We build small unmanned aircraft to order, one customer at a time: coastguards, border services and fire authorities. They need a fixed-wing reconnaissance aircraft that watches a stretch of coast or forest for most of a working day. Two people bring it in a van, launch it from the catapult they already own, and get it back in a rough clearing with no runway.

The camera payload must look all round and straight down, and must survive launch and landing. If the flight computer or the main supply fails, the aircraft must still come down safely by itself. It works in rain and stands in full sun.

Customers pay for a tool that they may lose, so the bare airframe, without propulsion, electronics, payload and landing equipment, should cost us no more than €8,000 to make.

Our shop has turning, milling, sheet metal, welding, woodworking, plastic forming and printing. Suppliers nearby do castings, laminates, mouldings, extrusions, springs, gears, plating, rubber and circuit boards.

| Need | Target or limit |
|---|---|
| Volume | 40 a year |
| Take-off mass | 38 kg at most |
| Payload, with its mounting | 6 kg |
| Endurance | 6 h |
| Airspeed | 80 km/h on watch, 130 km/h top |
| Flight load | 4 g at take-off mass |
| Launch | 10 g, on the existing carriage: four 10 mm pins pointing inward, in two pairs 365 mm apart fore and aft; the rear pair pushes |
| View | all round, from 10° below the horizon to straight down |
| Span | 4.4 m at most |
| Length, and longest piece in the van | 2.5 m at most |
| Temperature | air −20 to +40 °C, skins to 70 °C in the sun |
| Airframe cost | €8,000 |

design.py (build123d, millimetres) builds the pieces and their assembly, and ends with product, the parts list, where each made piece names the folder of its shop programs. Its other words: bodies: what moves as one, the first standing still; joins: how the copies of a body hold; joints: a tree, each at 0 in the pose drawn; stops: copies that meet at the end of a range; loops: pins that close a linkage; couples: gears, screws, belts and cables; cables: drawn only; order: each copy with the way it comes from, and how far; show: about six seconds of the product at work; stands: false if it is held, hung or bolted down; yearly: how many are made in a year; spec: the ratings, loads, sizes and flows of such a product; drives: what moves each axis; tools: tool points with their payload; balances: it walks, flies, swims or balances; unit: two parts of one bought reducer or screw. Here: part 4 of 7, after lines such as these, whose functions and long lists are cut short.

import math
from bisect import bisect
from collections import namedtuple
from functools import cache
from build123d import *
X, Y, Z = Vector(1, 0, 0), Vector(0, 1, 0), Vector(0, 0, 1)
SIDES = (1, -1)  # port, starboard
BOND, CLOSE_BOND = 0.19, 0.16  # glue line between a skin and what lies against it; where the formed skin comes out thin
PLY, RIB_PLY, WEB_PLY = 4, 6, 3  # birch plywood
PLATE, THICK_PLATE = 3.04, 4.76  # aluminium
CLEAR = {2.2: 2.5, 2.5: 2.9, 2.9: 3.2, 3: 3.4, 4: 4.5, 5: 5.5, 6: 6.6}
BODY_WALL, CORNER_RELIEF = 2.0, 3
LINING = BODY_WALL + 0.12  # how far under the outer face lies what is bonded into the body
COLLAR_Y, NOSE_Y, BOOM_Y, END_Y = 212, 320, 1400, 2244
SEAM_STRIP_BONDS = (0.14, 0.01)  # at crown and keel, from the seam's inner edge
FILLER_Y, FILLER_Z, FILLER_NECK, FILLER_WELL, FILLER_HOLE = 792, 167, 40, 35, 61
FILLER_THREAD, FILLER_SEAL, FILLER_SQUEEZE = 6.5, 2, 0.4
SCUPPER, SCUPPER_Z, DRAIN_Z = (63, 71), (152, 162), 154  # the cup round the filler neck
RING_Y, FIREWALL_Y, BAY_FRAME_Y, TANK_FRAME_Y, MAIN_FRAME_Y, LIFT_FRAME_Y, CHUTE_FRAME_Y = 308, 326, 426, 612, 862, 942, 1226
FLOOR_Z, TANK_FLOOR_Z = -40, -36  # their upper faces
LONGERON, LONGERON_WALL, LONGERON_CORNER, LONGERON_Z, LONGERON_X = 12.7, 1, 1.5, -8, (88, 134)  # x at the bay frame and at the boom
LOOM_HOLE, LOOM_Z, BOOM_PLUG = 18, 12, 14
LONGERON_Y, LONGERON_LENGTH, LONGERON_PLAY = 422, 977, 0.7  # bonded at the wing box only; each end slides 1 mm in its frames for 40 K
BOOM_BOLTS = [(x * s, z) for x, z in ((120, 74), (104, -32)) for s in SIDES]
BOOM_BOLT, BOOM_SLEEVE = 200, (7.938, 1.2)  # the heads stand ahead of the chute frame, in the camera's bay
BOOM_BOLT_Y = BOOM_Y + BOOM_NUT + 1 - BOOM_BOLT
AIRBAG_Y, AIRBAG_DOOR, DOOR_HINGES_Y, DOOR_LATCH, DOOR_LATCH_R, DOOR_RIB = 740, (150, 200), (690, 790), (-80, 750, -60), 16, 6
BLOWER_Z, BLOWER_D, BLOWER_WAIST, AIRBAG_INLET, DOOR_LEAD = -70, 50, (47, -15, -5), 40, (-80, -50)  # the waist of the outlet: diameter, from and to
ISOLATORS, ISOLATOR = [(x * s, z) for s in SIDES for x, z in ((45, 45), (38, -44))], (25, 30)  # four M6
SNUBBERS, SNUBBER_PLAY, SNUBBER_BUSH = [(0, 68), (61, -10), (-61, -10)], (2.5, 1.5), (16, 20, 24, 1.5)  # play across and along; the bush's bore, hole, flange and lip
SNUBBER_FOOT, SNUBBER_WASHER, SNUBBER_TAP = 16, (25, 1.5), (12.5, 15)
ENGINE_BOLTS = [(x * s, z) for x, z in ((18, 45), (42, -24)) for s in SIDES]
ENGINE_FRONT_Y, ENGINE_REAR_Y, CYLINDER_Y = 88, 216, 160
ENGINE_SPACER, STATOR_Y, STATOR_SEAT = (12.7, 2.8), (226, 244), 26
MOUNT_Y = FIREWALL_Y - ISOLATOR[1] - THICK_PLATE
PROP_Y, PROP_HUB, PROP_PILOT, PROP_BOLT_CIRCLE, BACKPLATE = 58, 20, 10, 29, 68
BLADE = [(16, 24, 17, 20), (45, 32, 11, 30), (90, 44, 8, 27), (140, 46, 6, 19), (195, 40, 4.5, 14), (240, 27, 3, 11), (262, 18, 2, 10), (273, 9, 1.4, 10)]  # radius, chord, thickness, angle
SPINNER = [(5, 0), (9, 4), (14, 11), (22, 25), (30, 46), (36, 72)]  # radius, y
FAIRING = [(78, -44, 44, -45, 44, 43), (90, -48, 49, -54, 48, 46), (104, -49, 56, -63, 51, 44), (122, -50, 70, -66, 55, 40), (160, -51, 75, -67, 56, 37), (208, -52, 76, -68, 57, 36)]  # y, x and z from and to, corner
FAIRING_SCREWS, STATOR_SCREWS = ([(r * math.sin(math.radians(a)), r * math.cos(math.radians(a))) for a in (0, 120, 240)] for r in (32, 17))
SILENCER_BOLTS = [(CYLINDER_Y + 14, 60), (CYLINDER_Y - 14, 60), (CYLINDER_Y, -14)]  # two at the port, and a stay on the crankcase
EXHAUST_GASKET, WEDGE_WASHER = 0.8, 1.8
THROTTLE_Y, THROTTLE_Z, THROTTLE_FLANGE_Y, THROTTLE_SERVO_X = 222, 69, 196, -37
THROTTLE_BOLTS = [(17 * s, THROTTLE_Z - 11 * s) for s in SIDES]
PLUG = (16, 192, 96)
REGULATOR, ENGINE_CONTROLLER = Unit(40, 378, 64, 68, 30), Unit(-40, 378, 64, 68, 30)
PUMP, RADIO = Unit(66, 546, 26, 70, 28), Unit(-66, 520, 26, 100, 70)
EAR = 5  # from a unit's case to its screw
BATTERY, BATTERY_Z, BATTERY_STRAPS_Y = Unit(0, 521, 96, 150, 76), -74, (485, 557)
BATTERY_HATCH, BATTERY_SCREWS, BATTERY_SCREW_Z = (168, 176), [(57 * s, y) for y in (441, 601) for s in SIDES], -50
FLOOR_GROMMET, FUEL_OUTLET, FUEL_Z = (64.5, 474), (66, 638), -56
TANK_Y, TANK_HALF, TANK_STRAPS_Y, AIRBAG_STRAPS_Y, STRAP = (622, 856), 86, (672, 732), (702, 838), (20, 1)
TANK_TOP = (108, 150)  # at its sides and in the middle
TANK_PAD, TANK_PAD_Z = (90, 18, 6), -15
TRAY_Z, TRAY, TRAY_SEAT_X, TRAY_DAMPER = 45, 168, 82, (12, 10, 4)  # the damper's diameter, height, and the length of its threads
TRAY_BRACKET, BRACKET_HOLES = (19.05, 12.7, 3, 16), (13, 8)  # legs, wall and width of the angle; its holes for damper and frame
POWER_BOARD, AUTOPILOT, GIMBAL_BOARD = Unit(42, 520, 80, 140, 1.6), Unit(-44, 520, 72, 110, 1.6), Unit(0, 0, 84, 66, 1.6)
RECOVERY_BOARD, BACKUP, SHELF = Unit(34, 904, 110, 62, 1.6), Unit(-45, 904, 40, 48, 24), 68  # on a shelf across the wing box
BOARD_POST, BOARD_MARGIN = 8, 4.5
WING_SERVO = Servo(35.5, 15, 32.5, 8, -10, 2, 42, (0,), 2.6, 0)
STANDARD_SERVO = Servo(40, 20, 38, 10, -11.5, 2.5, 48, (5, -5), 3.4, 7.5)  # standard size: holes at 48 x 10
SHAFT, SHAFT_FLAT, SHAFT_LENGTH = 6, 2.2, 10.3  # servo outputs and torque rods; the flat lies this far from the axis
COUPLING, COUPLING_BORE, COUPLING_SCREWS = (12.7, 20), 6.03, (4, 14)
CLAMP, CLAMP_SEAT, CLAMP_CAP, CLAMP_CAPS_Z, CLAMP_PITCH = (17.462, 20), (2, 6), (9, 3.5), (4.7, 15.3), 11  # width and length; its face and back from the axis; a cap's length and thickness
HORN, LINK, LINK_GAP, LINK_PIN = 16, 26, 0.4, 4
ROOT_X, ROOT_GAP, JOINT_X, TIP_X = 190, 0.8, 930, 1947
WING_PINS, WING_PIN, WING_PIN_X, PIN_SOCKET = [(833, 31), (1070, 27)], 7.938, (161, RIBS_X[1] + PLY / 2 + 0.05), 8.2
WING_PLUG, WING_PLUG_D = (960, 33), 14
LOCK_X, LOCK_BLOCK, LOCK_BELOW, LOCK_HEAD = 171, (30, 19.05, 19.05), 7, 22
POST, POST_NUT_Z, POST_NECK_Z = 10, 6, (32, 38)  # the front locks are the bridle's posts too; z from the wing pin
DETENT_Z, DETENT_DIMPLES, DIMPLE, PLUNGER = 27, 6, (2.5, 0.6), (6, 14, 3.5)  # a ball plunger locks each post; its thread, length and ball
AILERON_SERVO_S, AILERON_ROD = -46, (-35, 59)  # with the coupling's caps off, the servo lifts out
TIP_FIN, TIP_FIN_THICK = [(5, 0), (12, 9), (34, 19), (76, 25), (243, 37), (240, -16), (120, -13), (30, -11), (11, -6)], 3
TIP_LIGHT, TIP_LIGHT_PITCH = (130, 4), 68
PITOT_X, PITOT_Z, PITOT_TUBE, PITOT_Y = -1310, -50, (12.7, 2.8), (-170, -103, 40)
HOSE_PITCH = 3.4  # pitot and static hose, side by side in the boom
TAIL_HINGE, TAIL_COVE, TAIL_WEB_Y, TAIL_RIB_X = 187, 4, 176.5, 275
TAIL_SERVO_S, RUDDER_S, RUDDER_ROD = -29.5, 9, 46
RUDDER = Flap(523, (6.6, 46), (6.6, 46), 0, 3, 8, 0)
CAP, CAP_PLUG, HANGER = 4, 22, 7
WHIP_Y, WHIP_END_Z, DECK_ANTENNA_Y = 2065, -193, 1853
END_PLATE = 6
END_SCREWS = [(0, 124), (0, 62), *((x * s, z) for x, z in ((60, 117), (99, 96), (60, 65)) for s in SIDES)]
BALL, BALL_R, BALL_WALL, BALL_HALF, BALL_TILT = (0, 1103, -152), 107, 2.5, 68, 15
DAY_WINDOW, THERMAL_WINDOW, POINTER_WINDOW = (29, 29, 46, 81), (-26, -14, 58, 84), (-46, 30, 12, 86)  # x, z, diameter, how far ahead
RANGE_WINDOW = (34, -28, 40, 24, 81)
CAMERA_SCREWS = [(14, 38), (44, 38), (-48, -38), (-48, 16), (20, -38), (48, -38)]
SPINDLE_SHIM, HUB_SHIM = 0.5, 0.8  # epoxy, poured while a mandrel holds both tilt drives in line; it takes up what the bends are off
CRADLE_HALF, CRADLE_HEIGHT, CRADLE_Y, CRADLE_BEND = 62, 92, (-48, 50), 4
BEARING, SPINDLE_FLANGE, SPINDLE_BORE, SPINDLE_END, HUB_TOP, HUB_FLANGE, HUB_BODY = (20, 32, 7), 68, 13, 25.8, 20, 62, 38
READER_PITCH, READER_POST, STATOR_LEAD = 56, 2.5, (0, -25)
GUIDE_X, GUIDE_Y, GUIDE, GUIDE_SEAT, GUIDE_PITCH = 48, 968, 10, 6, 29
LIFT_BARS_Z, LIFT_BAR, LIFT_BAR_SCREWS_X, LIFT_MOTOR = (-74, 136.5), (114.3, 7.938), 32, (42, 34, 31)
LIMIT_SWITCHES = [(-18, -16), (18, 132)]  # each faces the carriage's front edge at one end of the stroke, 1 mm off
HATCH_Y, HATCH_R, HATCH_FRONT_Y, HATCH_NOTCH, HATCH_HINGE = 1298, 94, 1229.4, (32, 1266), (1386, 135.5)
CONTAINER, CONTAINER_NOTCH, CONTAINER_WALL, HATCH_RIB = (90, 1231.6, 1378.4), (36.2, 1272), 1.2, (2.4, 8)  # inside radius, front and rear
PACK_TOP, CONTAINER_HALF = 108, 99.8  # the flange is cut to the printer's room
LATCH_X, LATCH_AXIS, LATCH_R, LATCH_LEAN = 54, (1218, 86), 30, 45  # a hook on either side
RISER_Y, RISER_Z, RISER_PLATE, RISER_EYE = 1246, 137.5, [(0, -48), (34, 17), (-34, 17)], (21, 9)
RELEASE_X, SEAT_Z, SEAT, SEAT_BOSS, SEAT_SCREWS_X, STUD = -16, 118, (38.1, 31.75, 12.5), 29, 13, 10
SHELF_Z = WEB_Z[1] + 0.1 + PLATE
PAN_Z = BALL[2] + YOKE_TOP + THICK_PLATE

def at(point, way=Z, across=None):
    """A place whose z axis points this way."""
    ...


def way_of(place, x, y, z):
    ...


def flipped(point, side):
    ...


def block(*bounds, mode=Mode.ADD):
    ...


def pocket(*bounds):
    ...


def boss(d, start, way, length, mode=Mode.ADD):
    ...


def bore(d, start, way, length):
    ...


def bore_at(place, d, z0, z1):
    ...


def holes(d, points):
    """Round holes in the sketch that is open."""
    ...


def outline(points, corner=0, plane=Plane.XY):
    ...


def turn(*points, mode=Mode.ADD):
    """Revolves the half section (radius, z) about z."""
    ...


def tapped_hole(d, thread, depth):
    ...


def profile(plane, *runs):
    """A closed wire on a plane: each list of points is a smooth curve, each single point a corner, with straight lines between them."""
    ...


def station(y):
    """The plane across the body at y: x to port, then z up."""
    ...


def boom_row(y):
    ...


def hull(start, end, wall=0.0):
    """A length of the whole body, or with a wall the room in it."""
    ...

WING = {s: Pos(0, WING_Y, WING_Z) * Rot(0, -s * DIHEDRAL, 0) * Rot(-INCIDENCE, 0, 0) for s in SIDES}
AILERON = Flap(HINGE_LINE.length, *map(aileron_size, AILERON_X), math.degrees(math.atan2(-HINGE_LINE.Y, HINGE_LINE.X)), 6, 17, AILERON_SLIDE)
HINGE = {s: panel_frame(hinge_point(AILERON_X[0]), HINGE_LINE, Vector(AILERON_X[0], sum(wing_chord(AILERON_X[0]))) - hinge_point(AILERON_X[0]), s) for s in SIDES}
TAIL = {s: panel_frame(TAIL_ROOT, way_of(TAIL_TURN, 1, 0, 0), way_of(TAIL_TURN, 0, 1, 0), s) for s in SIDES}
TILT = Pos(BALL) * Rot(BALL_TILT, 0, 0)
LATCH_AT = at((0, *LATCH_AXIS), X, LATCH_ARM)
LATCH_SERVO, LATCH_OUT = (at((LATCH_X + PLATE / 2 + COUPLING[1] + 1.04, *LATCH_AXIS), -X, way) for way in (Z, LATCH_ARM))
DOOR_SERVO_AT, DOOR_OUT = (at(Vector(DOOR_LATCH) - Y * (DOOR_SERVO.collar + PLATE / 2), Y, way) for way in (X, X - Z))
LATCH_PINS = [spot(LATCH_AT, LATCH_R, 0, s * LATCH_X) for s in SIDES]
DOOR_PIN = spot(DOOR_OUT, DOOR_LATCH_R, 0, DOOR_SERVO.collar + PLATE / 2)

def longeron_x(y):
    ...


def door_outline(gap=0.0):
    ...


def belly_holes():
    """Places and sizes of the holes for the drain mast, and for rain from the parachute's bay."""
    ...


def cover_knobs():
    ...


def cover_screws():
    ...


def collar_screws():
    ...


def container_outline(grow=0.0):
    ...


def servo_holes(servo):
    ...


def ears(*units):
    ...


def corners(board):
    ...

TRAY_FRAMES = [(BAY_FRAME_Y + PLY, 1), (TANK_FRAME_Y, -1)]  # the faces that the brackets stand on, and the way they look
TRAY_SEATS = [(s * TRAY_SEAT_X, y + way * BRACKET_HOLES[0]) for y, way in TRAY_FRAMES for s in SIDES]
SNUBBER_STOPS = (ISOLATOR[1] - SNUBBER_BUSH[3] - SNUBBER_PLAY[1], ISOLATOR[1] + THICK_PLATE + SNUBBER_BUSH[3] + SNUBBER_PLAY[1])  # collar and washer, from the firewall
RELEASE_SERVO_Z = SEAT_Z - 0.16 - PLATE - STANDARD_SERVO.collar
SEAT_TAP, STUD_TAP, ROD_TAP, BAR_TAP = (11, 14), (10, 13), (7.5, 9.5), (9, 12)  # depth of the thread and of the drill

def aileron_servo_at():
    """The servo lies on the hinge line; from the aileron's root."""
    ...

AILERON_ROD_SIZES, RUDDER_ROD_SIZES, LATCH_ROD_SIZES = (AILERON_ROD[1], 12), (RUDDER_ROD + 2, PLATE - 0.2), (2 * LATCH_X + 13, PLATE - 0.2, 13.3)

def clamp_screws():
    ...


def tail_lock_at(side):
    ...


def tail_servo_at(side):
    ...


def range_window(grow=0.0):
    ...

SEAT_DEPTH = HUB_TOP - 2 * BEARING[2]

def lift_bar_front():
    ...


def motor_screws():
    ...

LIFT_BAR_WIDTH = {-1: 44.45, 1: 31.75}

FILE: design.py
def make_lift_bar(way):
    """The upper (way 1) or lower bar, which holds the guide rods; z = 0 faces the carriage. The lower one carries the motor."""
    length, thickness = LIFT_BAR
    with BuildPart() as p:
        block(-length / 2, length / 2, lift_bar_front(), lift_bar_front() + LIFT_BAR_WIDTH[way], 0, way * thickness)
        for s in SIDES:
            bore(GUIDE + 0.03, (s * GUIDE_X, 0, 0), way * Z, GUIDE_SEAT + 0.05)
            add(at((s * LIFT_BAR_SCREWS_X, lift_bar_front(), way * thickness / 2), Y) * tapped_hole(4, *BAR_TAP), mode=Mode.SUBTRACT)
        if way > 0:
            bore(8, (0, 0, 0), Z, thickness)
        else:
            for x, y in motor_screws():
                bore(CLEAR[3], (x, y, 0), -Z, thickness)
    return p.part


# ---------------------------------------------------------------- bought parts

def shank(d, length):
    return [(0, -length), (0.385 * d, -length), (d / 2, -length + 0.12 * d), (d / 2, 0)]


@cache
def make_cap_screw(d, length):
    head, key = {2.5: (4.5, 2), 3: (5.5, 2.5), 4: (7, 3), 5: (8.5, 4), 6: (10, 5)}[d]
    with BuildPart() as p:
        turn(*shank(d, length), (head / 2, 0), (head / 2, 0.9 * d), (0.45 * head, d), (0, d))
        with BuildSketch(Plane.XY.offset(d)):
            RegularPolygon(key / 2, 6, major_radius=False)
        extrude(amount=-0.55 * d, mode=Mode.SUBTRACT)
    return p.part


@cache
def make_button_screw(d, length, head=None):
    head, high = head or min(1.9 * d, 10.5), 0.55 * d
    with BuildPart() as p:
        turn(*shank(d, length), (head / 2, 0), (head / 2, 0.15 * high), (0.45 * head, 0.4 * high), (0.35 * head, 0.75 * high), (0.42 * d, high), (0, high))
        with BuildSketch(Plane.XY.offset(high)):
            RegularPolygon(0.31 * d, 6, major_radius=False)
        extrude(amount=-0.35 * d, mode=Mode.SUBTRACT)
    return p.part


@cache
def make_countersunk_screw(d, length):
    with BuildPart() as p:
        turn(*shank(d, length)[:-1], (d / 2, -0.62 * d), (1.12 * d, 0), (0, 0))
        with BuildSketch():
            RegularPolygon(d / 3, 6, major_radius=False)
        extrude(amount=-0.4 * d, mode=Mode.SUBTRACT)
    return p.part


@cache
def make_tapping_screw(d, length):
    head, high = 1.9 * d, 0.83 * d
    with BuildPart() as p:
        turn((0, -length), (0.1 * d, -length), (d / 2, -length + 0.8 * d), (d / 2, 0), (head / 2, 0), (head / 2, 0.58 * high), (head / 3, high), (0, high))
        for u, v in ((0.5, 0.1), (0.1, 0.5)):
            pocket(-u * d, u * d, -v * d, v * d, high / 2, high)
    return p.part


@cache
def make_set_screw(d, length):
    with BuildPart() as p:
        turn(*shank(d, length), (0, 0))
        with BuildSketch():
            RegularPolygon(d / 4, 6, major_radius=False)
        extrude(amount=-0.4 * d, mode=Mode.SUBTRACT)
    return p.part


def make_horn_screw(d, length):
    return make_button_screw(d, length, 2.5 * d)


@cache
def make_thumb_screw(d, length):
    with BuildPart() as p:
        turn(*shank(d, length), (4, 0), (4, 4), (7, 4), (7, 7.5), (6.5, 8), (0, 8))
        with PolarLocations(7.3, 12):
            Cylinder(0.9, 20, mode=Mode.SUBTRACT)
    return p.part


@cache
def make_link_screw(d, length):
    with BuildPart() as p:
        turn(*shank(d, length), (LINK_PIN / 2, 0), (LINK_PIN / 2, 3.6), (3.5, 3.6), (3.5, 5.6), (0, 5.6))
        with BuildSketch(Plane.XY.offset(5.6)):
            RegularPolygon(1, 6, major_radius=False)
        extrude(amount=-1.4, mode=Mode.SUBTRACT)
    return p.part


@cache
def make_dowel(d, length):
    with BuildPart() as p:
        Cylinder(d / 2, length, align=(Align.CENTER, Align.CENTER, Align.MIN))
        chamfer(p.edges().filter_by(GeomType.CIRCLE), min(d / 10, 0.6))
    return p.part


@cache
def make_ring(outside, inside, z0, z1):
    with BuildPart() as p:
        turn((inside / 2, z0), (outside / 2, z0), (outside / 2, z1), (inside / 2, z1))
    return p.part


def make_bearing_ring(bearing, outer):
    d, outside, width = bearing
    race = d + 0.32 * (outside - d)
    return make_ring(outside, race + 0.2, 0, width) if outer else make_ring(race, d, 0, width)


@cache
def make_hex(flats, length, thread, stud=0):
    """A nut, or with a stud a male and female spacer."""
    with BuildPart() as p:
        with BuildSketch():
            RegularPolygon(flats / 2, 6, major_radius=False)
        extrude(amount=length)
        bore(thread, (0, 0, length), -Z, min(length - 1.5, 12) if stud else length)
        if stud:
            boss(thread, (0, 0, 0), -Z, stud)
    return p.part


@cache
def make_locknut(d, end):
    r = d / 2
    with BuildPart() as p:
        turn((r, HUB_TOP), (1.17 * r, HUB_TOP), (1.17 * r, HUB_TOP + 0.5), (r + 4, HUB_TOP + 0.5), (r + 4, end), (r, end))
        with Locations((0, 0, end)), PolarLocations(r + 4, 4):
            Box(3, 4, 10, mode=Mode.SUBTRACT)
    return p.part


def make_shim(outside, inside, thickness, openings):
    with BuildPart() as p:
        with BuildSketch():
            Circle(outside / 2)
            holes(inside, [(0, 0)])
            for d, points in openings:
                holes(d, points)
        extrude(amount=thickness)
    return p.part


def make_payload_plug():
    with BuildPart() as p:
        block(-7, 7, -14, 14, 0, 9)
        pocket(-7, 7, -0.3, 0.3, 6, 9)
    return p.part


def make_snubber_bush():
    *sizes, lip = SNUBBER_BUSH
    inside, hole, flange = (d / 2 for d in sizes)
    with BuildPart() as p:
        turn((inside, -lip), (flange, -lip), (flange, 0), (hole, 0), (hole, THICK_PLATE), (flange, THICK_PLATE), (flange, THICK_PLATE + lip), (inside, THICK_PLATE + lip))
    return p.part


def make_tray_damper():
    d, height, stud = TRAY_DAMPER
    with BuildPart() as p:
        turn((0, -stud), (1.5, -stud), (1.5, 0), (d / 2, 0), (d / 2, 1), (d / 2 - 1.5, height / 2), (d / 2, height - 1), (d / 2, height), (1.5, height), (1.5, height - stud), (0, height - stud))
    return p.part


def make_plunger():
    """With its ball in a dimple."""
    d, length, ball = PLUNGER
    with BuildPart() as p:
        boss(d, (0, 0, 0), Z, length)
        with Locations((0, 0, length + 0.3 - math.sqrt(ball ** 2 - DIMPLE[0] ** 2) / 2)):
            Sphere(ball / 2)
        pocket(-0.5, 0.5, -d, d, 0, 1.5)
    return p.part


def make_thimble():
    bore_r, top = POST / 2 + 0.2, POST_NECK_Z[1] - POST_NECK_Z[0] - 0.3
    with BuildPart() as p:
        turn((bore_r, 0), (10.5, 0), (10.5, 0.7), (7.9, 0.7), (7.9, top - 0.7), (10.5, top - 0.7), (10.5, top), (bore_r, top))
    return p.part


def make_grommet():
    with BuildPart() as p:
        turn((8, -1.5), (9.95, -1.5), (9.95, PLATE), (11.5, PLATE), (11.5, PLATE + 1.5), (8, PLATE + 1.5))
    return p.part


def make_clinch_nut():
    with BuildPart() as p:
        turn((2, -1.4), (2.72, -1.4), (2.72, 0), (4, 0), (4, 2.2), (2, 2.2))
    return p.part


def make_boom_socket():
    with BuildPart() as p:
        with BuildSketch():
            RectangleRounded(LOOM_HOLE - 0.2, LOOM_HOLE - 0.2, 4)
        extrude(amount=-BOOM_PLUG)
        with BuildSketch():
            RectangleRounded(14.2, 14.2, 2.5)
        extrude(amount=-8, mode=Mode.SUBTRACT)
    return p.part


def make_boom_plug():
    with BuildPart() as p:
        with BuildSketch(Plane.XY.offset(0.2)):
            RectangleRounded(LOOM_HOLE - 0.2, LOOM_HOLE - 0.2, 4)
        extrude(amount=BOOM_PLUG - 0.2)
        with BuildSketch(Plane.XY.offset(0.2)):
            RectangleRounded(14, 14, 2.5)
        extrude(amount=-7.5)
    return p.part


def make_isolator():
    d, length = ISOLATOR
    with BuildPart() as p:
        turn((3, 0), (d / 2, 0), (d / 2, 3), (d / 2 - 2, length / 2), (d / 2, length - 3), (d / 2, length), (3, length), (3, length - 9), (0, length - 9), (0, 9), (3, 9))
    return p.part


@cache
def make_servo_case(servo):
    middle = servo.shaft - servo.length / 2
    with BuildPart() as p:
        with BuildSketch():
            with Locations((middle, 0)):
                RectangleRounded(servo.length, servo.width, 1.5)
        extrude(amount=-servo.height)
        with BuildSketch(Plane.XY.offset(servo.lug_z)):
            with Locations((middle, 0)):
                RectangleRounded(servo.pitch + 6, servo.width - 1, 2)
            holes(servo.hole, servo_holes(servo))
        extrude(amount=servo.lug)
        bore(SHAFT + 0.1, (0, 0, 0), -Z, 6.1)
    return p.part


@cache
def make_servo_output(servo):
    with BuildPart() as p:
        boss(SHAFT, (0, 0, -6), Z, 6 + SHAFT_LENGTH)
        pocket(-SHAFT, -SHAFT_FLAT, -SHAFT, SHAFT, servo.collar or 1, SHAFT_LENGTH)
        if servo.collar:
            boss(8.5, (0, 0, 0.2), Z, servo.collar - 0.2)
            bore(3, (0, 0, SHAFT_LENGTH), -Z, 8)
    return p.part


def make_engine():
    with BuildPart() as p:
        with BuildSketch(Plane.XY):  # crankcase
            Polygon((0, ENGINE_FRONT_Y), (37, ENGINE_FRONT_Y), (37, 108), (41, 114), (41, ENGINE_REAR_Y), (21, ENGINE_REAR_Y), (21, STATOR_Y[0]),
                    (STATOR_SEAT / 2, STATOR_Y[0]), (STATOR_SEAT / 2, STATOR_Y[1]), (0, STATOR_Y[1]), align=None)
        revolve(axis=Axis.Y)
        with BuildPart():  # sump
            block(-42, 42, 116, 206, -97, -20)
            fillet(edges(), 32)
        for x, z in ENGINE_BOLTS:
            boss(15, (x * 0.98, ENGINE_REAR_Y, z * 0.98), -Y, 14)
        boss(46, (0, CYLINDER_Y, 20), Z, 95)
        for k in range(9):  # cooling fins
            with BuildSketch(Plane.XY.offset(48 + 7.5 * k)):
                with Locations((0, CYLINDER_Y)):
                    RectangleRounded(68 + 2 * (k > 5), 62 + 2 * (k > 5), 7)
            extrude(amount=3)
        for s in SIDES:
            block(s * 22, s * 34, CYLINDER_Y - 18, CYLINDER_Y - 4, 48, 90)
        with BuildPart():  # head and valve cover
            extrude(outline([(131, 110), (188, 110), (184, 130), (196, 142), (196, 158), (148, 156), (133, 138)], 4, Plane.YZ), 30, both=True)
            chamfer(edges().filter_by(Axis.X, reverse=True), 2.5)
            for s in SIDES:
                extrude(outline([(s * 4, 116), (s * 10, 116), (s * 23, 142), (s * 13, 142)], plane=station(128)), 16, dir=Y)
            for z in (114, 121, 128):
                pocket(-14, 14, 178, 200, z, z + 4)
        block(-42, -20, CYLINDER_Y - 21, CYLINDER_Y + 21, 51, 70)  # exhaust port
        boss(14, (-30, *SILENCER_BOLTS[2]), -X, 12 + EXHAUST_GASKET)
        block(-23, 23, CYLINDER_Y + 15, THROTTLE_FLANGE_Y, THROTTLE_Z - 16, THROTTLE_Z + 16)  # inlet port
        boss(10, (PLUG[0], CYLINDER_Y, PLUG[2]), Y, 48)  # spark plug
        bore(15.1, (0, ENGINE_FRONT_Y, 0), Y, 170)
        bore(16, (0, THROTTLE_FLANGE_Y, THROTTLE_Z), -Y, 18)
        bore(14, (-42, CYLINDER_Y, 60), X, 18)
        for d, start, way, depth in ENGINE_TAPS:
            bore(d, start, way, depth)
    return p.part


ENGINE_TAPS = ([(5, (x, ENGINE_REAR_Y, z), -Y, 11) for x, z in ENGINE_BOLTS] + [(3, (x, ENGINE_FRONT_Y, z), Y, 9) for x, z in FAIRING_SCREWS]
               + [(5, (-42 - EXHAUST_GASKET * (z < 0), y, z), X, 14) for y, z in SILENCER_BOLTS] + [(4, (x, THROTTLE_FLANGE_Y, z), -Y, 11) for x, z in THROTTLE_BOLTS]
               + [(3, (x, STATOR_Y[0], z), -Y, 9) for x, z in STATOR_SCREWS])
PROP_BOLTS = [(PROP_BOLT_CIRCLE / 2 * u / 2 ** 0.5, PROP_BOLT_CIRCLE / 2 * v / 2 ** 0.5) for u in SIDES for v in SIDES]
CRANK_TAPS = [(5, (x, 72, z), Y, 12) for x, z in PROP_BOLTS] + [(5, (0, 34, 0), Y, 16)]


def make_crankshaft():
    with BuildPart() as p:
        for d, y0, y1 in ((PROP_PILOT, 34, 72), (50, 72, 84), (15, 84, 248), (10, 248, 268)):
            boss(d, (0, y0, 0), Y, y1 - y0)
        block(-1.5, 1.5, 248, 254, 0, 6.4)  # key
        for d, start, way, depth in CRANK_TAPS:
            bore(d, start, way, depth)
    return p.part


def make_generator_rotor():
    with BuildPart() as p:
        turn((33, 224), (38, 224), (38, 252), (12, 252), (12, 255), (5, 255), (5, 248), (33, 248))
        pocket(-1.52, 1.52, -6.5, 0, 248, 255)
        with Locations((0, 0, 250)), PolarLocations(23, 6):
            Cylinder(6, 5, mode=Mode.SUBTRACT)
    return p.part


def make_stator(outside, inside, z0, z1, teeth):
    with BuildPart() as p:
        add(make_ring(outside, inside, z0, z1))
        with Locations((0, 0, (z0 + z1) / 2)), PolarLocations(outside / 2, teeth):
            Box((outside - inside) * 0.6, 1.6, z1 - z0, mode=Mode.SUBTRACT)
    return p.part


def make_generator_stator():
    with BuildPart() as p:
        add(make_stator(65, STATOR_SEAT + 0.04, *STATOR_Y, 18))
        block(-7, 7, 22, 30, 217.5, STATOR_Y[0])  # terminals
        for x, z in STATOR_SCREWS:
            bore(CLEAR[3], (x, -z, STATOR_Y[0]), Z, 20)
    return p.part


@cache
def make_nyloc_nut(d):
    flats, hexagon, height = {6: (10, 5.2, 7), 10: (16, 8.4, 11.4)}[d]
    with BuildPart() as p:
        with BuildSketch():
            RegularPolygon(flats / 2, 6, major_radius=False)
        extrude(amount=hexagon)
        turn((0, hexagon), (flats / 2 - 0.5, hexagon), (0.4 * flats, height), (0, height))
        bore(d, (0, 0, 0), Z, height)
    return p.part


def make_silencer():
    face = -42 - EXHAUST_GASKET
    with BuildPart() as p:
        with BuildSketch(Plane.YZ.offset(-80)) as can:
            with Locations((151, 12)):
                RectangleRounded(94, 132, 34)
        extrude(amount=36)
        fillet(p.edges().filter_by(Axis.X, reverse=True), 12)
        for x in (-67, -59):  # the rolled seams of its two lids
            with BuildSketch(Plane.YZ.offset(x)):
                offset(can.sketch_local, 1.5)
            extrude(amount=2.5)
        block(-52, face, CYLINDER_Y - 21, CYLINDER_Y + 21, 51, 70)
        boss(14, (face, *SILENCER_BOLTS[2]), -X, 4)
        boss(16, (-62, 178, -40), -Z, 32)  # outlet
        boss(7, (-66, 140, 70), Z, 22)  # exhaust temperature probe
        bore(14, (face, CYLINDER_Y, 60), -X, 26)
        bore(13, (-62, 178, -72), Z, 30)
        for y, z in SILENCER_BOLTS:
            bore(CLEAR[5], (-42, y, z), -X, 40)
            bore(10, (-74, y, z), -X, 10)
    return p.part


def make_exhaust_gasket():
    with BuildPart() as p:
        with BuildSketch():
            RectangleRounded(42, 19, 4)
            holes(14, [(0, 0)])
            holes(CLEAR[5], [(y - CYLINDER_Y, 0) for y, _ in SILENCER_BOLTS[:2]])
        extrude(amount=EXHAUST_GASKET)
    return p.part


def throttle_servo_at():
    return at((THROTTLE_SERVO_X, THROTTLE_Y, THROTTLE_Z), X, Z)


THROTTLE_TAPS = [(2.5, (THROTTLE_SERVO_X + WING_SERVO.lug_z + WING_SERVO.lug, THROTTLE_Y, THROTTLE_Z + u), X, 6) for u, _ in servo_holes(WING_SERVO)]


def make_throttle_body():
    lug = THROTTLE_SERVO_X + WING_SERVO.lug_z + WING_SERVO.lug
    with BuildPart() as p:
        block(-23, 23, THROTTLE_FLANGE_Y, THROTTLE_FLANGE_Y + 4, THROTTLE_Z - 16, THROTTLE_Z + 16)
        boss(24, (0, THROTTLE_FLANGE_Y, THROTTLE_Z), Y, 46)
        boss(29, (0, THROTTLE_Y + 16, THROTTLE_Z), Y, 26)
        block(lug, -5, THROTTLE_Y - 12, THROTTLE_Y - 8, THROTTLE_Z - 14, THROTTLE_Z + 4)
        block(lug, lug + 6, THROTTLE_Y - 12, THROTTLE_Y + 5, THROTTLE_Z - 34, THROTTLE_Z + 14.5)
        pocket(lug, lug + 6, THROTTLE_Y - 7.8, THROTTLE_Y + 8, THROTTLE_Z - 27.8, THROTTLE_Z + 8.3)
        bore(16, (0, THROTTLE_FLANGE_Y, THROTTLE_Z), Y, 60)
        bore(SHAFT + 0.1, (-15, THROTTLE_Y, THROTTLE_Z), X, 26)
        boss(14, (9, THROTTLE_FLANGE_Y + 11, THROTTLE_Z + 2), X, 9)
        bore(9.94, (8, THROTTLE_FLANGE_Y + 11, THROTTLE_Z + 2), X, 12)
        bore(6, (0, THROTTLE_FLANGE_Y + 11, THROTTLE_Z + 2), X, 10)
        for x, z in THROTTLE_BOLTS:
            bore(CLEAR[4], (x, THROTTLE_FLANGE_Y, z), Y, 4)
        for d, start, way, depth in THROTTLE_TAPS:
            bore(d, start, way, depth)
    return p.part


def make_butterfly():
    with BuildPart() as p:
        boss(SHAFT, (-26, 0, 0), X, 36.5)
        boss(15.4, (0, -0.5, 0), Y, 1)
        pocket(-26, -16, -SHAFT, SHAFT, SHAFT_FLAT, SHAFT)
    return p.part


def make_injector():
    with BuildPart() as p:
        turn((0, 0), (5, 0), (5, 12), (6.5, 13), (6.5, 40), (4, 42), (4, 50), (0, 50))
    return p.part


def make_plug_cap():
    """With the ignition coil in it."""
    with BuildPart() as p:
        block(-12, 16, 2, 26, -9, 10)
        fillet(p.edges(), 4)
        bore(9.7, (0, 0, 0), Y, 16)  # grips the 10 mm insulator
    return p.part


def make_propeller():
    with BuildPart() as blade:
        for r, chord, thick, angle in BLADE:
            with BuildSketch(Plane.YZ.offset(r)):
                Ellipse(thick / 2, chord / 2, rotation=angle)
        loft()
    with BuildPart() as p:
        boss(42, (0, -PROP_HUB / 2, 0), Y, PROP_HUB)
        add([blade.part, Rot(0, 180, 0) * blade.part])
        bore(PROP_PILOT + 0.05, (0, -PROP_HUB, 0), Y, 2 * PROP_HUB)
        for x, z in PROP_BOLTS:
            bore(CLEAR[5], (x, -PROP_HUB, z), Y, 2 * PROP_HUB)
    return p.part


def make_prop_disc(d, thickness):
    with BuildPart() as p:
        with BuildSketch():
            Circle(d / 2)
            holes(PROP_PILOT + 0.05, [(0, 0)])
            holes(CLEAR[5], PROP_BOLTS)
        extrude(amount=thickness)
    return p.part


def make_spinner():
    inside = [(r - 1.6, y) for r, y in SPINNER[2:]]
    with BuildPart() as p:
        revolve(Face(profile(Plane.XY, SPINNER, inside[::-1], (6, SPINNER[2][1]), (6, 34), (2.75, 34), (2.75, 6), (4.5, 6), (4.5, 0))), Axis.Y)
        bore(BACKPLATE + 0.05, (0, PROP_Y + PROP_HUB / 2, 0), Y, 10)  # centres it on the backplate
        with BuildSketch(Plane.YZ):  # for the blades
            with Locations((PROP_Y + 7, 0)):
                RectangleRounded(38, 31, 9)
        extrude(amount=40, both=True, mode=Mode.SUBTRACT)
    return p.part


@cache
def make_unit(unit):
    """A boxed unit with two mounting ears and cooling ribs."""
    with BuildPart() as p:
        with BuildSketch():
            RectangleRounded(unit.width, unit.length, 4)
        extrude(amount=unit.height)
        with BuildSketch():
            RectangleRounded(14, unit.length + 2 * EAR + 8, 4)
            holes(CLEAR[3], ears(unit._replace(x=0, y=0)))
        extrude(amount=2)
        with Locations((0, 0, unit.height)), GridLocations(6, 1, round(unit.width / 6) - 2, 1):
            Box(3, unit.length - 24, 6, mode=Mode.SUBTRACT)
    return p.part


def make_battery():
    with BuildPart() as p:
        with BuildSketch(Plane.XZ):
            RectangleRounded(BATTERY.width, BATTERY.height, 8, align=(Align.CENTER, Align.MIN))
        extrude(amount=BATTERY.length / 2, both=True)
    return p.part


def tank_section(grow=0.0, below=0.0):
    half = TANK_HALF + grow
    with BuildSketch() as s:
        with BuildLine():
            side = Polyline((half, TANK_TOP[0]), (half, TANK_FLOOR_Z - grow - below), (-half, TANK_FLOOR_Z - grow - below), (-half, TANK_TOP[0]))
            ThreePointArc(side @ 0, (0, TANK_TOP[1] + grow), side @ 1)
        make_face()
    return s.sketch


def make_tank():
    """6 litres. The scupper catches what is spilt at the filler; the outlet is a push-in elbow."""
    (x, y), (floor, rim) = FUEL_OUTLET, SCUPPER_Z
    with BuildPart() as p:
        extrude(station(TANK_Y[0]) * tank_section(), TANK_Y[1] - TANK_Y[0], dir=Y)
        fillet(p.edges(), 10)
        boss(SCUPPER[1], (0, FILLER_Y, 130), Z, rim - 130)
        bore(SCUPPER[0], (0, FILLER_Y, floor), Z, 20)
        boss(FILLER_NECK, (0, FILLER_Y, 130), Z, FILLER_Z + FILLER_THREAD - 130)
        boss(7, (2 - SCUPPER[1] / 2, FILLER_Y, DRAIN_Z), -X, 8)
        bore(3.5, (2 - SCUPPER[0] / 2, FILLER_Y, DRAIN_Z), -X, 12)
        boss(10, (x, y, TANK_FLOOR_Z + 1), -Z, TANK_FLOOR_Z - FUEL_Z + 7)
        boss(9, (x, y, FUEL_Z), -Y, 14)
        extrude(station(TANK_Y[0] + 4) * tank_section(-5), TANK_Y[1] - TANK_Y[0] - 8, dir=Y, mode=Mode.SUBTRACT)
        bore(32, (0, FILLER_Y, 120), Z, 70)
        bore(3, (x, y, FUEL_Z - 1.5), Z, 30)
        bore(3, (x, y, FUEL_Z), -Y, 14)
    return p.part


def make_filler_cap():
    floor = FILLER_THREAD + FILLER_SEAL - FILLER_SQUEEZE
    with BuildPart() as p:
        turn((FILLER_NECK / 2, 0), (29, 0), (29, 7), (27, 9.5), (0, 9.5), (0, floor), (FILLER_NECK / 2, floor))
    return p.part


def make_tank_pad():
    with BuildPart() as p:
        Box(*TANK_PAD, align=(Align.CENTER, Align.CENTER, Align.MIN))
    return p.part


def make_strap(inside):
    with BuildPart() as p:
        with BuildSketch():
            offset(inside, STRAP[1])
            add(inside, mode=Mode.SUBTRACT)
        extrude(amount=STRAP[0] / 2, both=True)
    return p.part


def battery_loop():
    half = BATTERY.width / 2
    with BuildSketch() as s:
        Polygon((half, -PLATE), (half, BATTERY.height), (-half, BATTERY.height), (-half, -PLATE), align=None)
        fillet(s.vertices().group_by(Axis.Y)[-1], 8)
    return s.sketch


AIRBAG_END_Y = AIRBAG_Y + AIRBAG_DOOR[1] / 2 - 6


def make_airbag():
    """Packed. It is sewn to its two straps, and unrolls aft under the centre of gravity and the stowed ball."""
    with BuildPart() as p:
        extrude(Pos(Z=TANK_FLOOR_Z - PLY - STRAP[1]) * door_outline(-6), 70, dir=-Z)
        add(hull(AIRBAG_Y - 102, AIRBAG_Y + 102, LINING + DOOR_RIB), mode=Mode.INTERSECT)
        pocket(-100, DOOR_PIN.X + 12, DOOR_PIN.Y - 46, DOOR_PIN.Y + 10, -120, 0)  # round the latch
        bore(AIRBAG_INLET, (0, AIRBAG_END_Y, BLOWER_Z), -Y, 10)  # inlet
    return p.part


def make_blower():
    r, (waist, start, end) = BLOWER_D / 2, BLOWER_WAIST
    with BuildPart() as p:
        turn((21, -20), (r, -20), (r, start - 1), (waist / 2, start), (waist / 2, end), (r, end + 1), (r, 0), (29, 0), (29, 3), (r, 3), (r, 44), (23, 44))
        boss(24, (0, 0, 0), Z, 40)
        with Locations((0, 0, 20)), PolarLocations(17, 5):
            Box(14, 1.5, 16, rotation=(35, 0, 0))
    return p.part


def make_airbag_hose():
    """The end of the bag's own fabric trunk, of which 300 mm lie folded in the pack, so that the bag hangs by its straps and never by the trunk. From the blower's flange."""
    (waist, start, end), pack = BLOWER_WAIST, AIRBAG_END_Y - MAIN_FRAME_Y - PLY
    inside = [(AIRBAG_INLET / 2 - 1, pack - 10), (AIRBAG_INLET / 2 - 1, pack + 1), (BLOWER_D / 2, -21), (BLOWER_D / 2, start - 1), (waist / 2, start), (waist / 2, end)]
    with BuildPart() as p:
        turn(*inside, *((r + 1, z) for r, z in inside[::-1]))
    return p.part


def make_hose_band():
    """It cinches the trunk into the waist behind the outlet's bead."""
    waist, start, end = BLOWER_WAIST
    d = waist + 1.8
    return make_ring(d + 2 * STRAP[1], d, start + 0.5, end - 0.5)


def make_parachute():
    with BuildPart() as p:
        extrude(Pos(Z=-110) * container_outline(-0.5), PACK_TOP + 110, dir=Z)
        add(hull(CHUTE_FRAME_Y + PLATE + BOND - 1, BOOM_Y - RIB_PLY - BOND + 1, LINING + CONTAINER_WALL), mode=Mode.INTERSECT)
        pocket(-100, 100, 0, LATCH_PINS[0].Y + 11, LATCH_AXIS[1] - 2, 200)  # under the hooks
        with BuildPart():  # the pilot chute, whose spring bears on the hatch
            boss(64, (0, HATCH_Y + 27, PACK_TOP - 4), Z, 40)
            add(hull(HATCH_FRONT_Y - 10, BOOM_Y - 1, BODY_WALL + 0.02), mode=Mode.INTERSECT)
    return p.part


def make_toggle_switch():
    with BuildPart() as p:
        block(-6.5, 6.5, -4, 4, -12, -LINING)
        block(-5, 5, -0.4, 0.4, -16, -12)
        turn((0, -3), (3, -3), (3, 5), (1.35, 5), (1.65, 13.5), (0, 14.8))
    return p.part


def make_port():
    with BuildPart() as p:
        turn((1.6, -8), (3, -8), (3, 0.1), (6, 0.1), (6, 1.2), (3.5, 4), (1.6, 4))
    return p.part


def make_mast(length):
    with BuildPart() as p:
        add(make_port())
        turn((1.6, 3), (3, 3), (3, length), (1.6, length))
    return p.part


def make_wing_socket():
    with BuildPart() as p:
        turn((0, -18), (WING_PLUG_D / 2, -18), (WING_PLUG_D / 2, -RIB_PLY - 2), (9, -RIB_PLY - 2), (9, -RIB_PLY), (WING_PLUG_D / 2, -RIB_PLY), (WING_PLUG_D / 2, 0), (5.1, 0), (5.1, -9), (0, -9))
    return p.part


def make_wing_plug():
    with BuildPart() as p:
        turn((0, -8), (4.5, -8), (5, -7.5), (5, 1), (WING_PLUG_D / 2, 1), (WING_PLUG_D / 2, 20), (0, 20))
    return p.part


def make_tip_light():
    with BuildPart() as p:
        for z, length, height in ((0, 54, 26), (9, 50, 24), (16, 38, 18), (20, 16, 8)):
            with BuildSketch(Plane.XY.offset(z)):
                Ellipse(length / 2, height / 2)
        loft()
        with BuildSketch():
            SlotOverall(TIP_LIGHT_PITCH + 14, 27)
            holes(CLEAR[2.9], [(s * TIP_LIGHT_PITCH / 2, 0) for s in SIDES])
        extrude(amount=2.5)
    return p.part


def make_tail_light():
    with BuildPart() as p:
        revolve(Face(profile(Plane.XZ, (0, -8), (7, -8), (7, 0), (18, 0), (18, 4), [(15, 4), (14, 11), (9, 19), (0, 22)])), Axis.Z)
    return p.part


def make_service_socket():
    with BuildPart() as p:
        block(-13, 13, -6, 6, -12, 0)
        block(-15.5, 15.5, -8, 8, 0, 2)
        pocket(-10, 10, -4, 4, -5, 2)
    return p.part


def make_nose_camera():
    with BuildPart() as p:
        turn((0, -12), (7.5, -12), (7.5, 0), (9, 0), (9, 4), (6, 4), (5, 2), (0, 3))
    return p.part


def make_pitot_probe():
    length = PITOT_Y[1] - PITOT_Y[0]
    with BuildPart() as p:
        turn((0, -25), (3.5, -25), (3.5, length - 6), (1.6, length), (1, length), (1, length - 20), (0, length - 20))
        for angle in (0, 90):  # static holes
            bore_at(Pos(Z=length - 32) * Rot(0, 0, angle) * Rot(0, 90, 0), 1, -4, 4)
        for s in SIDES:
            boss(2, (0, s * HOSE_PITCH / 2, -25), -Z, 6)
    return p.part


def make_airspeed_sensor():
    with BuildPart() as p:
        block(-4.4, 4.4, 12, 38, BOND - 3.5, 12)
        for s in SIDES:
            boss(2, (s * HOSE_PITCH / 2, 12, 0), -Y, 7)
    return p.part


def make_whip():
    keel = boom_row(WHIP_Y)[-1]
    with BuildPart() as p:
        with Locations((0, WHIP_Y)):
            add(make_ring(26, 1, keel - 4, keel + 3))
        boss(9, (0, WHIP_Y, keel - 2), -Z, 22)
        boss(5.5, (0, WHIP_Y, keel - 2), -Z, keel - WHIP_END_Z - 10)
        add(Pos(0, WHIP_Y, WHIP_END_Z) * make_dowel(10, 18))
        add(hull(WHIP_Y - 20, WHIP_Y + 20, -BOND), mode=Mode.SUBTRACT)
    return p.part


def make_deck_antenna():
    crown = boom_row(DECK_ANTENNA_Y)[0]
    with BuildPart() as p:
        for z, aft, chord, thick in ((0, 4, 40, 9), (14, 8, 22, 7), (63, 12, 12, 4)):
            with BuildSketch(Plane.XY.offset(crown + z)):
                with Locations((0, DECK_ANTENNA_Y + aft)):
                    Ellipse(thick / 2, chord / 2)
        loft(ruled=True)
        with BuildSketch(Plane.XY.offset(crown + 3)):
            with Locations((0, DECK_ANTENNA_Y)):
                RectangleRounded(60, 72, 8)
        extrude(amount=-8)
        add(hull(DECK_ANTENNA_Y - 45, DECK_ANTENNA_Y + 45, -BOND), mode=Mode.SUBTRACT)
    return p.part


def make_dipole():
    with BuildPart() as p:
        block(-2.04, 2.04, -19.5, 19.5, 0, 44)
    return p.part


def make_camera(window, body):
    """A camera core on the cradle's web, with its lens behind its window."""
    x, z, d, ahead = window
    with BuildPart() as p:
        block(*body)
        fillet(p.edges().filter_by(Axis.Y), 4)
        boss(d - 6, (x, body[2], z), -Y, ahead + body[2] - 3)
        for u, v in CAMERA_SCREWS:
            bore(3, (u, CRADLE_Y[1], v), -Y, 7)
    return p.part

DAY_CAMERA, THERMAL_CAMERA = (5, 54, -50, CRADLE_Y[1], 5, 52), (-54, 2, -24, CRADLE_Y[1], -45, 23)


def make_rangefinder():
    x, z, width, height, ahead = RANGE_WINDOW
    with BuildPart() as p:
        block(x - width / 2, x + width / 2, -40, CRADLE_Y[1], -44, z + height / 2)
        extrude(Pos(Y=3) * range_window(-3), ahead - 40, dir=Y)
        for u, v in CAMERA_SCREWS:
            bore(3, (u, CRADLE_Y[1], v), -Y, 7)
    return p.part


def make_pointer():
    x, z, d, ahead = POINTER_WINDOW
    with BuildPart() as p:
        block(x - 4, x + 8, -24, 10, THERMAL_CAMERA[5], z + 6)
        boss(d - 5, (x, -24, z), -Y, ahead - 27)
    return p.part


def make_pane(x, z, d, ahead):
    with BuildPart() as p:
        boss(d, (x, -ahead, z), -Y, 2)
    return p.part


def make_range_pane():
    with BuildPart() as p:
        extrude(range_window(), 2, dir=-Y)
    return p.part


def make_encoder_reader():
    with BuildPart() as p:
        with BuildSketch(Plane.XY.offset(READER_POST)):
            Circle(16)
            SlotOverall(READER_PITCH + 7, 9)
            holes(SPINDLE_BORE, [(0, 0)])
        extrude(amount=1.6)
        for s in SIDES:
            boss(6, (s * READER_PITCH / 2, 0, 0), Z, READER_POST)
            bore(CLEAR[2.5], (s * READER_PITCH / 2, 0, 0), Z, 5)
    return p.part


def make_slip_ring():
    with BuildPart() as p:
        turn((2.55, -20), (6.25, -20), (6.25, 0), (11, 0), (11, 1.5), (0, 1.5), (0, -10), (2.55, -10))
    return p.part


def make_linear_bush():
    with BuildPart() as p:
        with BuildSketch():
            SlotOverall(40, 25)
            holes(CLEAR[4], [(s * GUIDE_PITCH / 2, 0) for s in SIDES])
        extrude(amount=-6)
        boss(19, (0, 0, 0), -Z, 55)
        bore(GUIDE + 0.04, (0, 0, 0), -Z, 55)
    return p.part


def make_lift_motor():
    side, length, _ = LIFT_MOTOR
    with BuildPart() as p:
        block(-side / 2, side / 2, -side / 2, side / 2, 0, length)
        chamfer(p.edges().filter_by(Axis.Z), 3)
        boss(22, (0, 0, length), Z, 2)
        bore(8.1, (0, 0, 10), Z, length)
        for x, y in motor_screws():
            bore(3, (x, y, 0), Z, 7)
    return p.part


def make_lead_screw():
    length = LIFT_BARS_Z[1] - LIFT_BARS_Z[0]
    with BuildPart() as p:
        turn((0, 10.1), (4, 10.1), (4, length - 0.5), (2.98, length - 0.5), (2.98, length + 6), (0, length + 6))
    return p.part


def make_lead_nut():
    with BuildPart() as p:
        with BuildSketch():
            SlotOverall(27, 14, rotation=90)
            holes(CLEAR[3], [(0, s * 10) for s in SIDES])
        extrude(amount=-3.5)
        boss(12, (0, 0, 0), -Z, 15)
        bore(8.1, (0, 0, 0), -Z, 15)
    return p.part


def make_limit_switch():
    with BuildPart() as p:
        block(-4, 4, -5, 15, 0, 7)
        bore(CLEAR[3], (0, 0, 0), Z, 7)
        bore(6, (0, 0, 5), Z, 2)
    return p.part


# ---------------------------------------------------------------- where the pieces go

def twin(place, side):
    """A place on the port side, or the same on the starboard side."""
    return at(flipped(place.position, side), flipped(way_of(place, 0, 0, 1), side))


def across(x):
    """The place of a rib at x."""
    return Plane.YZ.offset(x).location


def lug_seats(place, servo, way):
    """For the screws that hold a servo, from its output's side (way 1) or from behind."""
    return [place * at((u, v, servo.lug_z + servo.lug * (way > 0)), way * Z) for u, v in servo_holes(servo)]


AILERON_AT = {s: WING[s] * HINGE[s] for s in SIDES}
RUDDER_AT = {s: TAIL[s] * Pos(RUDDER_S, TAIL_HINGE, 0) for s in SIDES}
END_FOR_END = (Pos(), Pos(X=RUDDER.length) * Rot(0, 180, 0))
LONGERON_AT = {s: at((s * longeron_x(LONGERON_Y), LONGERON_Y, LONGERON_Z), (s * (LONGERON_X[1] - LONGERON_X[0]), BOOM_Y - BAY_FRAME_Y, 0), Z) for s in SIDES}
TIP_LIGHT_AT = {s: WING[s] * at((s * (TIP_X + TIP_FIN_THICK), *TIP_LIGHT), s * X, Y) for s in SIDES}
POSTS_AT, LOCKS_AT = ([at((s * LOCK_X, y, z), Z, s * X) for s in SIDES] for y, z in WING_PINS)
UNITS_AT = {unit: Pos(unit.x, unit.y, FLOOR_Z) for unit in (REGULATOR, ENGINE_CONTROLLER, RADIO)} | {PUMP: at((PUMP.x, PUMP.y, FLOOR_Z - PLATE), -Z, X), BACKUP: Pos(BACKUP.x, BACKUP.y, SHELF_Z)}
BOOM_PLUGS_AT = [at((s * longeron_x(BOOM_Y - RIB_PLY / 2), BOOM_Y, LOOM_Z), Y, X) for s in SIDES]
BOOM_BOLTS_AT = [at((x, BOOM_Y, z), Y) for x, z in BOOM_BOLTS]
PINS_AT = [at((s * WING_PIN_X[0], y, z), s * X, Z) for s in SIDES for y, z in WING_PINS]
SNUBBERS_AT = [at((x, FIREWALL_Y, z), -Y) for x, z in SNUBBERS]
BRACKETS_AT = [at((s * TRAY_SEAT_X, y, TRAY_Z - TRAY_DAMPER[1]), -way * X, way * Y) for y, way in TRAY_FRAMES for s in SIDES]
BLOWER_AT, DRAIN_MAST_AT = at((0, MAIN_FRAME_Y + PLY, BLOWER_Z), Y, X), belly_holes()[0][0]
SEAM_STRIPS_AT = [at((0, BOOM_Y + 8, boom_row(BOOM_Y + 8)[k]), (0, boom_row(BOOM_Y)[k] - boom_row(END_Y)[k], END_Y - BOOM_Y), X) * Pos(Z=lift)
                  for k, lift in ((0, -BODY_WALL - SEAM_STRIP_BONDS[0] - WEB_PLY), (-1, BODY_WALL + SEAM_STRIP_BONDS[1]))]

# Servos. An output's flat faces the -x of its place
THROTTLE_OUT = at((THROTTLE_SERVO_X, THROTTLE_Y, THROTTLE_Z), X, -Z)
AILERON_OUT = {s: AILERON_AT[s] * at((AILERON_SERVO_S, 0, 0), X, s * Z) for s in SIDES}
RELEASE_SERVO, RELEASE_OUT = (at((RELEASE_X, RISER_Y, RELEASE_SERVO_Z), Z, way) for way in (-X, X))
SMALL_SERVOS = [throttle_servo_at(), *(AILERON_AT[s] * aileron_servo_at() for s in SIDES), LATCH_SERVO, DOOR_SERVO_AT]
SMALL_OUTPUTS = [THROTTLE_OUT, *AILERON_OUT.values(), LATCH_OUT]
SERVOS = [*map(tail_servo_at, SIDES), RELEASE_SERVO]
OUTPUTS = [*SERVOS[:2], RELEASE_OUT]
ON_COLLAR, ON_SHAFT = Pos(Z=STANDARD_SERVO.collar), Pos(Z=1)
COUPLINGS_AT, CLAMPS_AT = ([place * ON_SHAFT for place in outputs] for outputs in ((THROTTLE_OUT, LATCH_OUT), AILERON_OUT.values()))
RUDDER_ROD_AT = {s: RUDDER_AT[s] * at((CAP + CAP_PLUG - 2 - RUDDER_ROD_SIZES[0], 0, 0), X, Y) for s in SIDES}
HORN_AT = {s: RUDDER_ROD_AT[s] * Pos(Z=RUDDER_ROD_SIZES[1] - PLATE - 0.04) for s in SIDES}
LINK_AT = {s: TAIL[s] * at((TAIL_SERVO_S + STANDARD_SERVO.collar + PLATE + LINK_GAP - 0.06, TAIL_HINGE + HORN, 0), X, -s * Z) for s in SIDES}
CRANK_PIN = {s: tail_servo_at(s) * ON_COLLAR * Pos(HORN, 0, PLATE) for s in SIDES}
HORN_PIN = {s: HORN_AT[s] * at((HORN, 0, 0), -Z) for s in SIDES}
HOOKS_AT = [LATCH_AT * Pos(Z=s * LATCH_X - PLATE / 2) for s in SIDES]

# Pan and tilt. The tilt motor sits on the port drive, the encoder on the starboard one
PAN = Pos(0, BALL[1], PAN_Z)
HUBS, SPINDLES = ([ball * at((s * (CRADLE_HALF + SPINDLE_SHIM), 0, 0), s * X, Y) for s in SIDES] for ball in (Pos(BALL), TILT))
ON_CARRIAGE, ON_ARMS = PAN * Pos(Z=HUB_TOP + THICK_PLATE), [place * Pos(Z=HUB_TOP + HUB_SHIM + THICK_PLATE) for place in HUBS]
READERS_AT, ON_READER = [ON_CARRIAGE, ON_ARMS[1]], Pos(Z=READER_POST + 1.6)
LIFT_AT = Pos(0, GUIDE_Y, LIFT_BARS_Z[0])
LIMITS_AT = [at((x, LIFT_FRAME_Y + PLATE, z), Y, Z) for x, z in LIMIT_SWITCHES]
GIMBAL_BOARD_AT = TILT * at((0, CRADLE_Y[1] + PLATE + BOARD_POST, 0), Y, X)
ON_TRAY, ON_SHELF = Pos(Z=TRAY_Z + PLATE + BOARD_POST), Pos(Z=SHELF_Z + BOARD_POST)
BOARD_HOLES = [base * Pos(x, y) for base, board in ((ON_TRAY, POWER_BOARD), (ON_TRAY, AUTOPILOT), (GIMBAL_BOARD_AT, GIMBAL_BOARD), (ON_SHELF, RECOVERY_BOARD)) for x, y in corners(board)]
SMALL_BEARING = (6, 13, 5)
SMALL_BEARINGS_AT = [place for s in SIDES for place in (
    *(AILERON_AT[s] * at((x, 0, 0), X) for x in (-11, (AILERON.length - SMALL_BEARING[2]) / 2, AILERON.length + 2.5)), TAIL[s] * at((1, TAIL_HINGE, 0), X))]
BEARINGS_AT = [place * Pos(Z=SEAT_DEPTH + k * BEARING[2]) for place in HUBS for k in (0, 1)]
INSERTS_AT = [place * Pos(Z=-3) for place in cover_knobs()] + [tail_lock_at(s) * Pos(Z=11) for s in SIDES]

SCREW_KINDS = {"ISO4762 M": make_cap_screw, "ISO7380 M": make_button_screw, "ISO10642 M": make_countersunk_screw, "ISO4026 M": make_set_screw, "TAPPING ": make_tapping_screw,
               "flanged servo horn screw M": make_horn_screw, "knurled thumb screw with locking patch M": make_thumb_screw, "shoulder screw, 4 mm shoulder, M": make_link_screw}
CAP_HEAD, BUTTON, COUNTERSUNK, GRUB, TAPPING, FLANGED, THUMB, SHOULDERED = SCREW_KINDS
SCREWS = {  # kind, diameter, length, seats; machine screws without a locking patch or washer are set with thread-locker, but for those of covers
    "Collar screw": (TAPPING, 2.2, 6.5, [place * Pos(Z=-0.3) for place in collar_screws()]),
    "End plate screw": (TAPPING, 2.2, 9.5, [at((x, END_Y + END_PLATE - 2, z), Y) for x, z in END_SCREWS]),
    "Cover knob": (THUMB, 4, 10, cover_knobs()),
    "Cover screw": (BUTTON, 3, 8, cover_screws()),
    "Battery hatch screw": (CAP_HEAD, 4, 14, [at((x, y, BATTERY_SCREW_Z), -Z) for x, y in BATTERY_SCREWS]),
    "Boom bolt": (CAP_HEAD, 5, BOOM_BOLT, [at((x, BOOM_BOLT_Y, z), -Y) for x, z in BOOM_BOLTS]),
    "Firewall screw": (BUTTON, 6, 10, [at((x, FIREWALL_Y + PLATE, z), Y) for x, z in ISOLATORS]),
    "Mount screw": (BUTTON, 6, 12, [at((x, MOUNT_Y, z), -Y) for x, z in ISOLATORS]),
    "Snubber screw": (BUTTON, 6, 12, [place * end for end in (at((0, 0, -PLATE), -Z), Pos(Z=SNUBBER_STOPS[1] + SNUBBER_WASHER[1])) for place in SNUBBERS_AT]),
    "Stator screw": (CAP_HEAD, 3, 25, [at((x, STATOR_Y[1], z), Y) for x, z in STATOR_SCREWS]),
    "Engine screw": (CAP_HEAD, 5, 90, [at((x, MOUNT_Y + THICK_PLATE, z), Y) for x, z in ENGINE_BOLTS]),
    "Silencer screw": (CAP_HEAD, 5, 45, [at((-74 - WEDGE_WASHER, y, z), -X) for y, z in SILENCER_BOLTS]),
    "Throttle body screw": (CAP_HEAD, 4, 12, [at((x, THROTTLE_FLANGE_Y + 4, z), Y) for x, z in THROTTLE_BOLTS]),
    "Throttle servo screw": (CAP_HEAD, 2.5, 6, lug_seats(SMALL_SERVOS[0], WING_SERVO, -1)),
    "Fairing screw": (BUTTON, 3, 16, [at((x, FAIRING[0][0], z), -Y) for x, z in FAIRING_SCREWS]),
    "Propeller bolt": (CAP_HEAD, 5, 35, [at((x, PROP_Y - PROP_HUB / 2 - 3, z), -Y) for x, z in PROP_BOLTS]),
    "Spinner screw": (CAP_HEAD, 5, 40, [at((0, 6, 0), -Y)]),
    "Unit screw": (CAP_HEAD, 3, 5, [place * Pos(0, s * (unit.length / 2 + EAR), 2) for unit, place in UNITS_AT.items() for s in SIDES]),
    "Bracket screw": (BUTTON, 3, 8, [place * at((-PLY, BRACKET_HOLES[1], 0), -X) for place in BRACKETS_AT]),
    "Tray screw": (CAP_HEAD, 3, 6, [Pos(x, y, TRAY_Z + PLATE) for x, y in TRAY_SEATS]),
    "Board screw": (CAP_HEAD, 3, 6, [place * Pos(Z=AUTOPILOT.height) for place in BOARD_HOLES]),
    "Coupling screw": (GRUB, 3, 4, [place * at((-SHAFT_FLAT - 4, 0, z), -X) for place in COUPLINGS_AT for z in COUPLING_SCREWS]),
    "Clamp screw": (BUTTON, 3, 10, [place * at((-SHAFT_FLAT - CLAMP_CAP[1], y, z), -X) for place in CLAMPS_AT for y, z in clamp_screws()]),
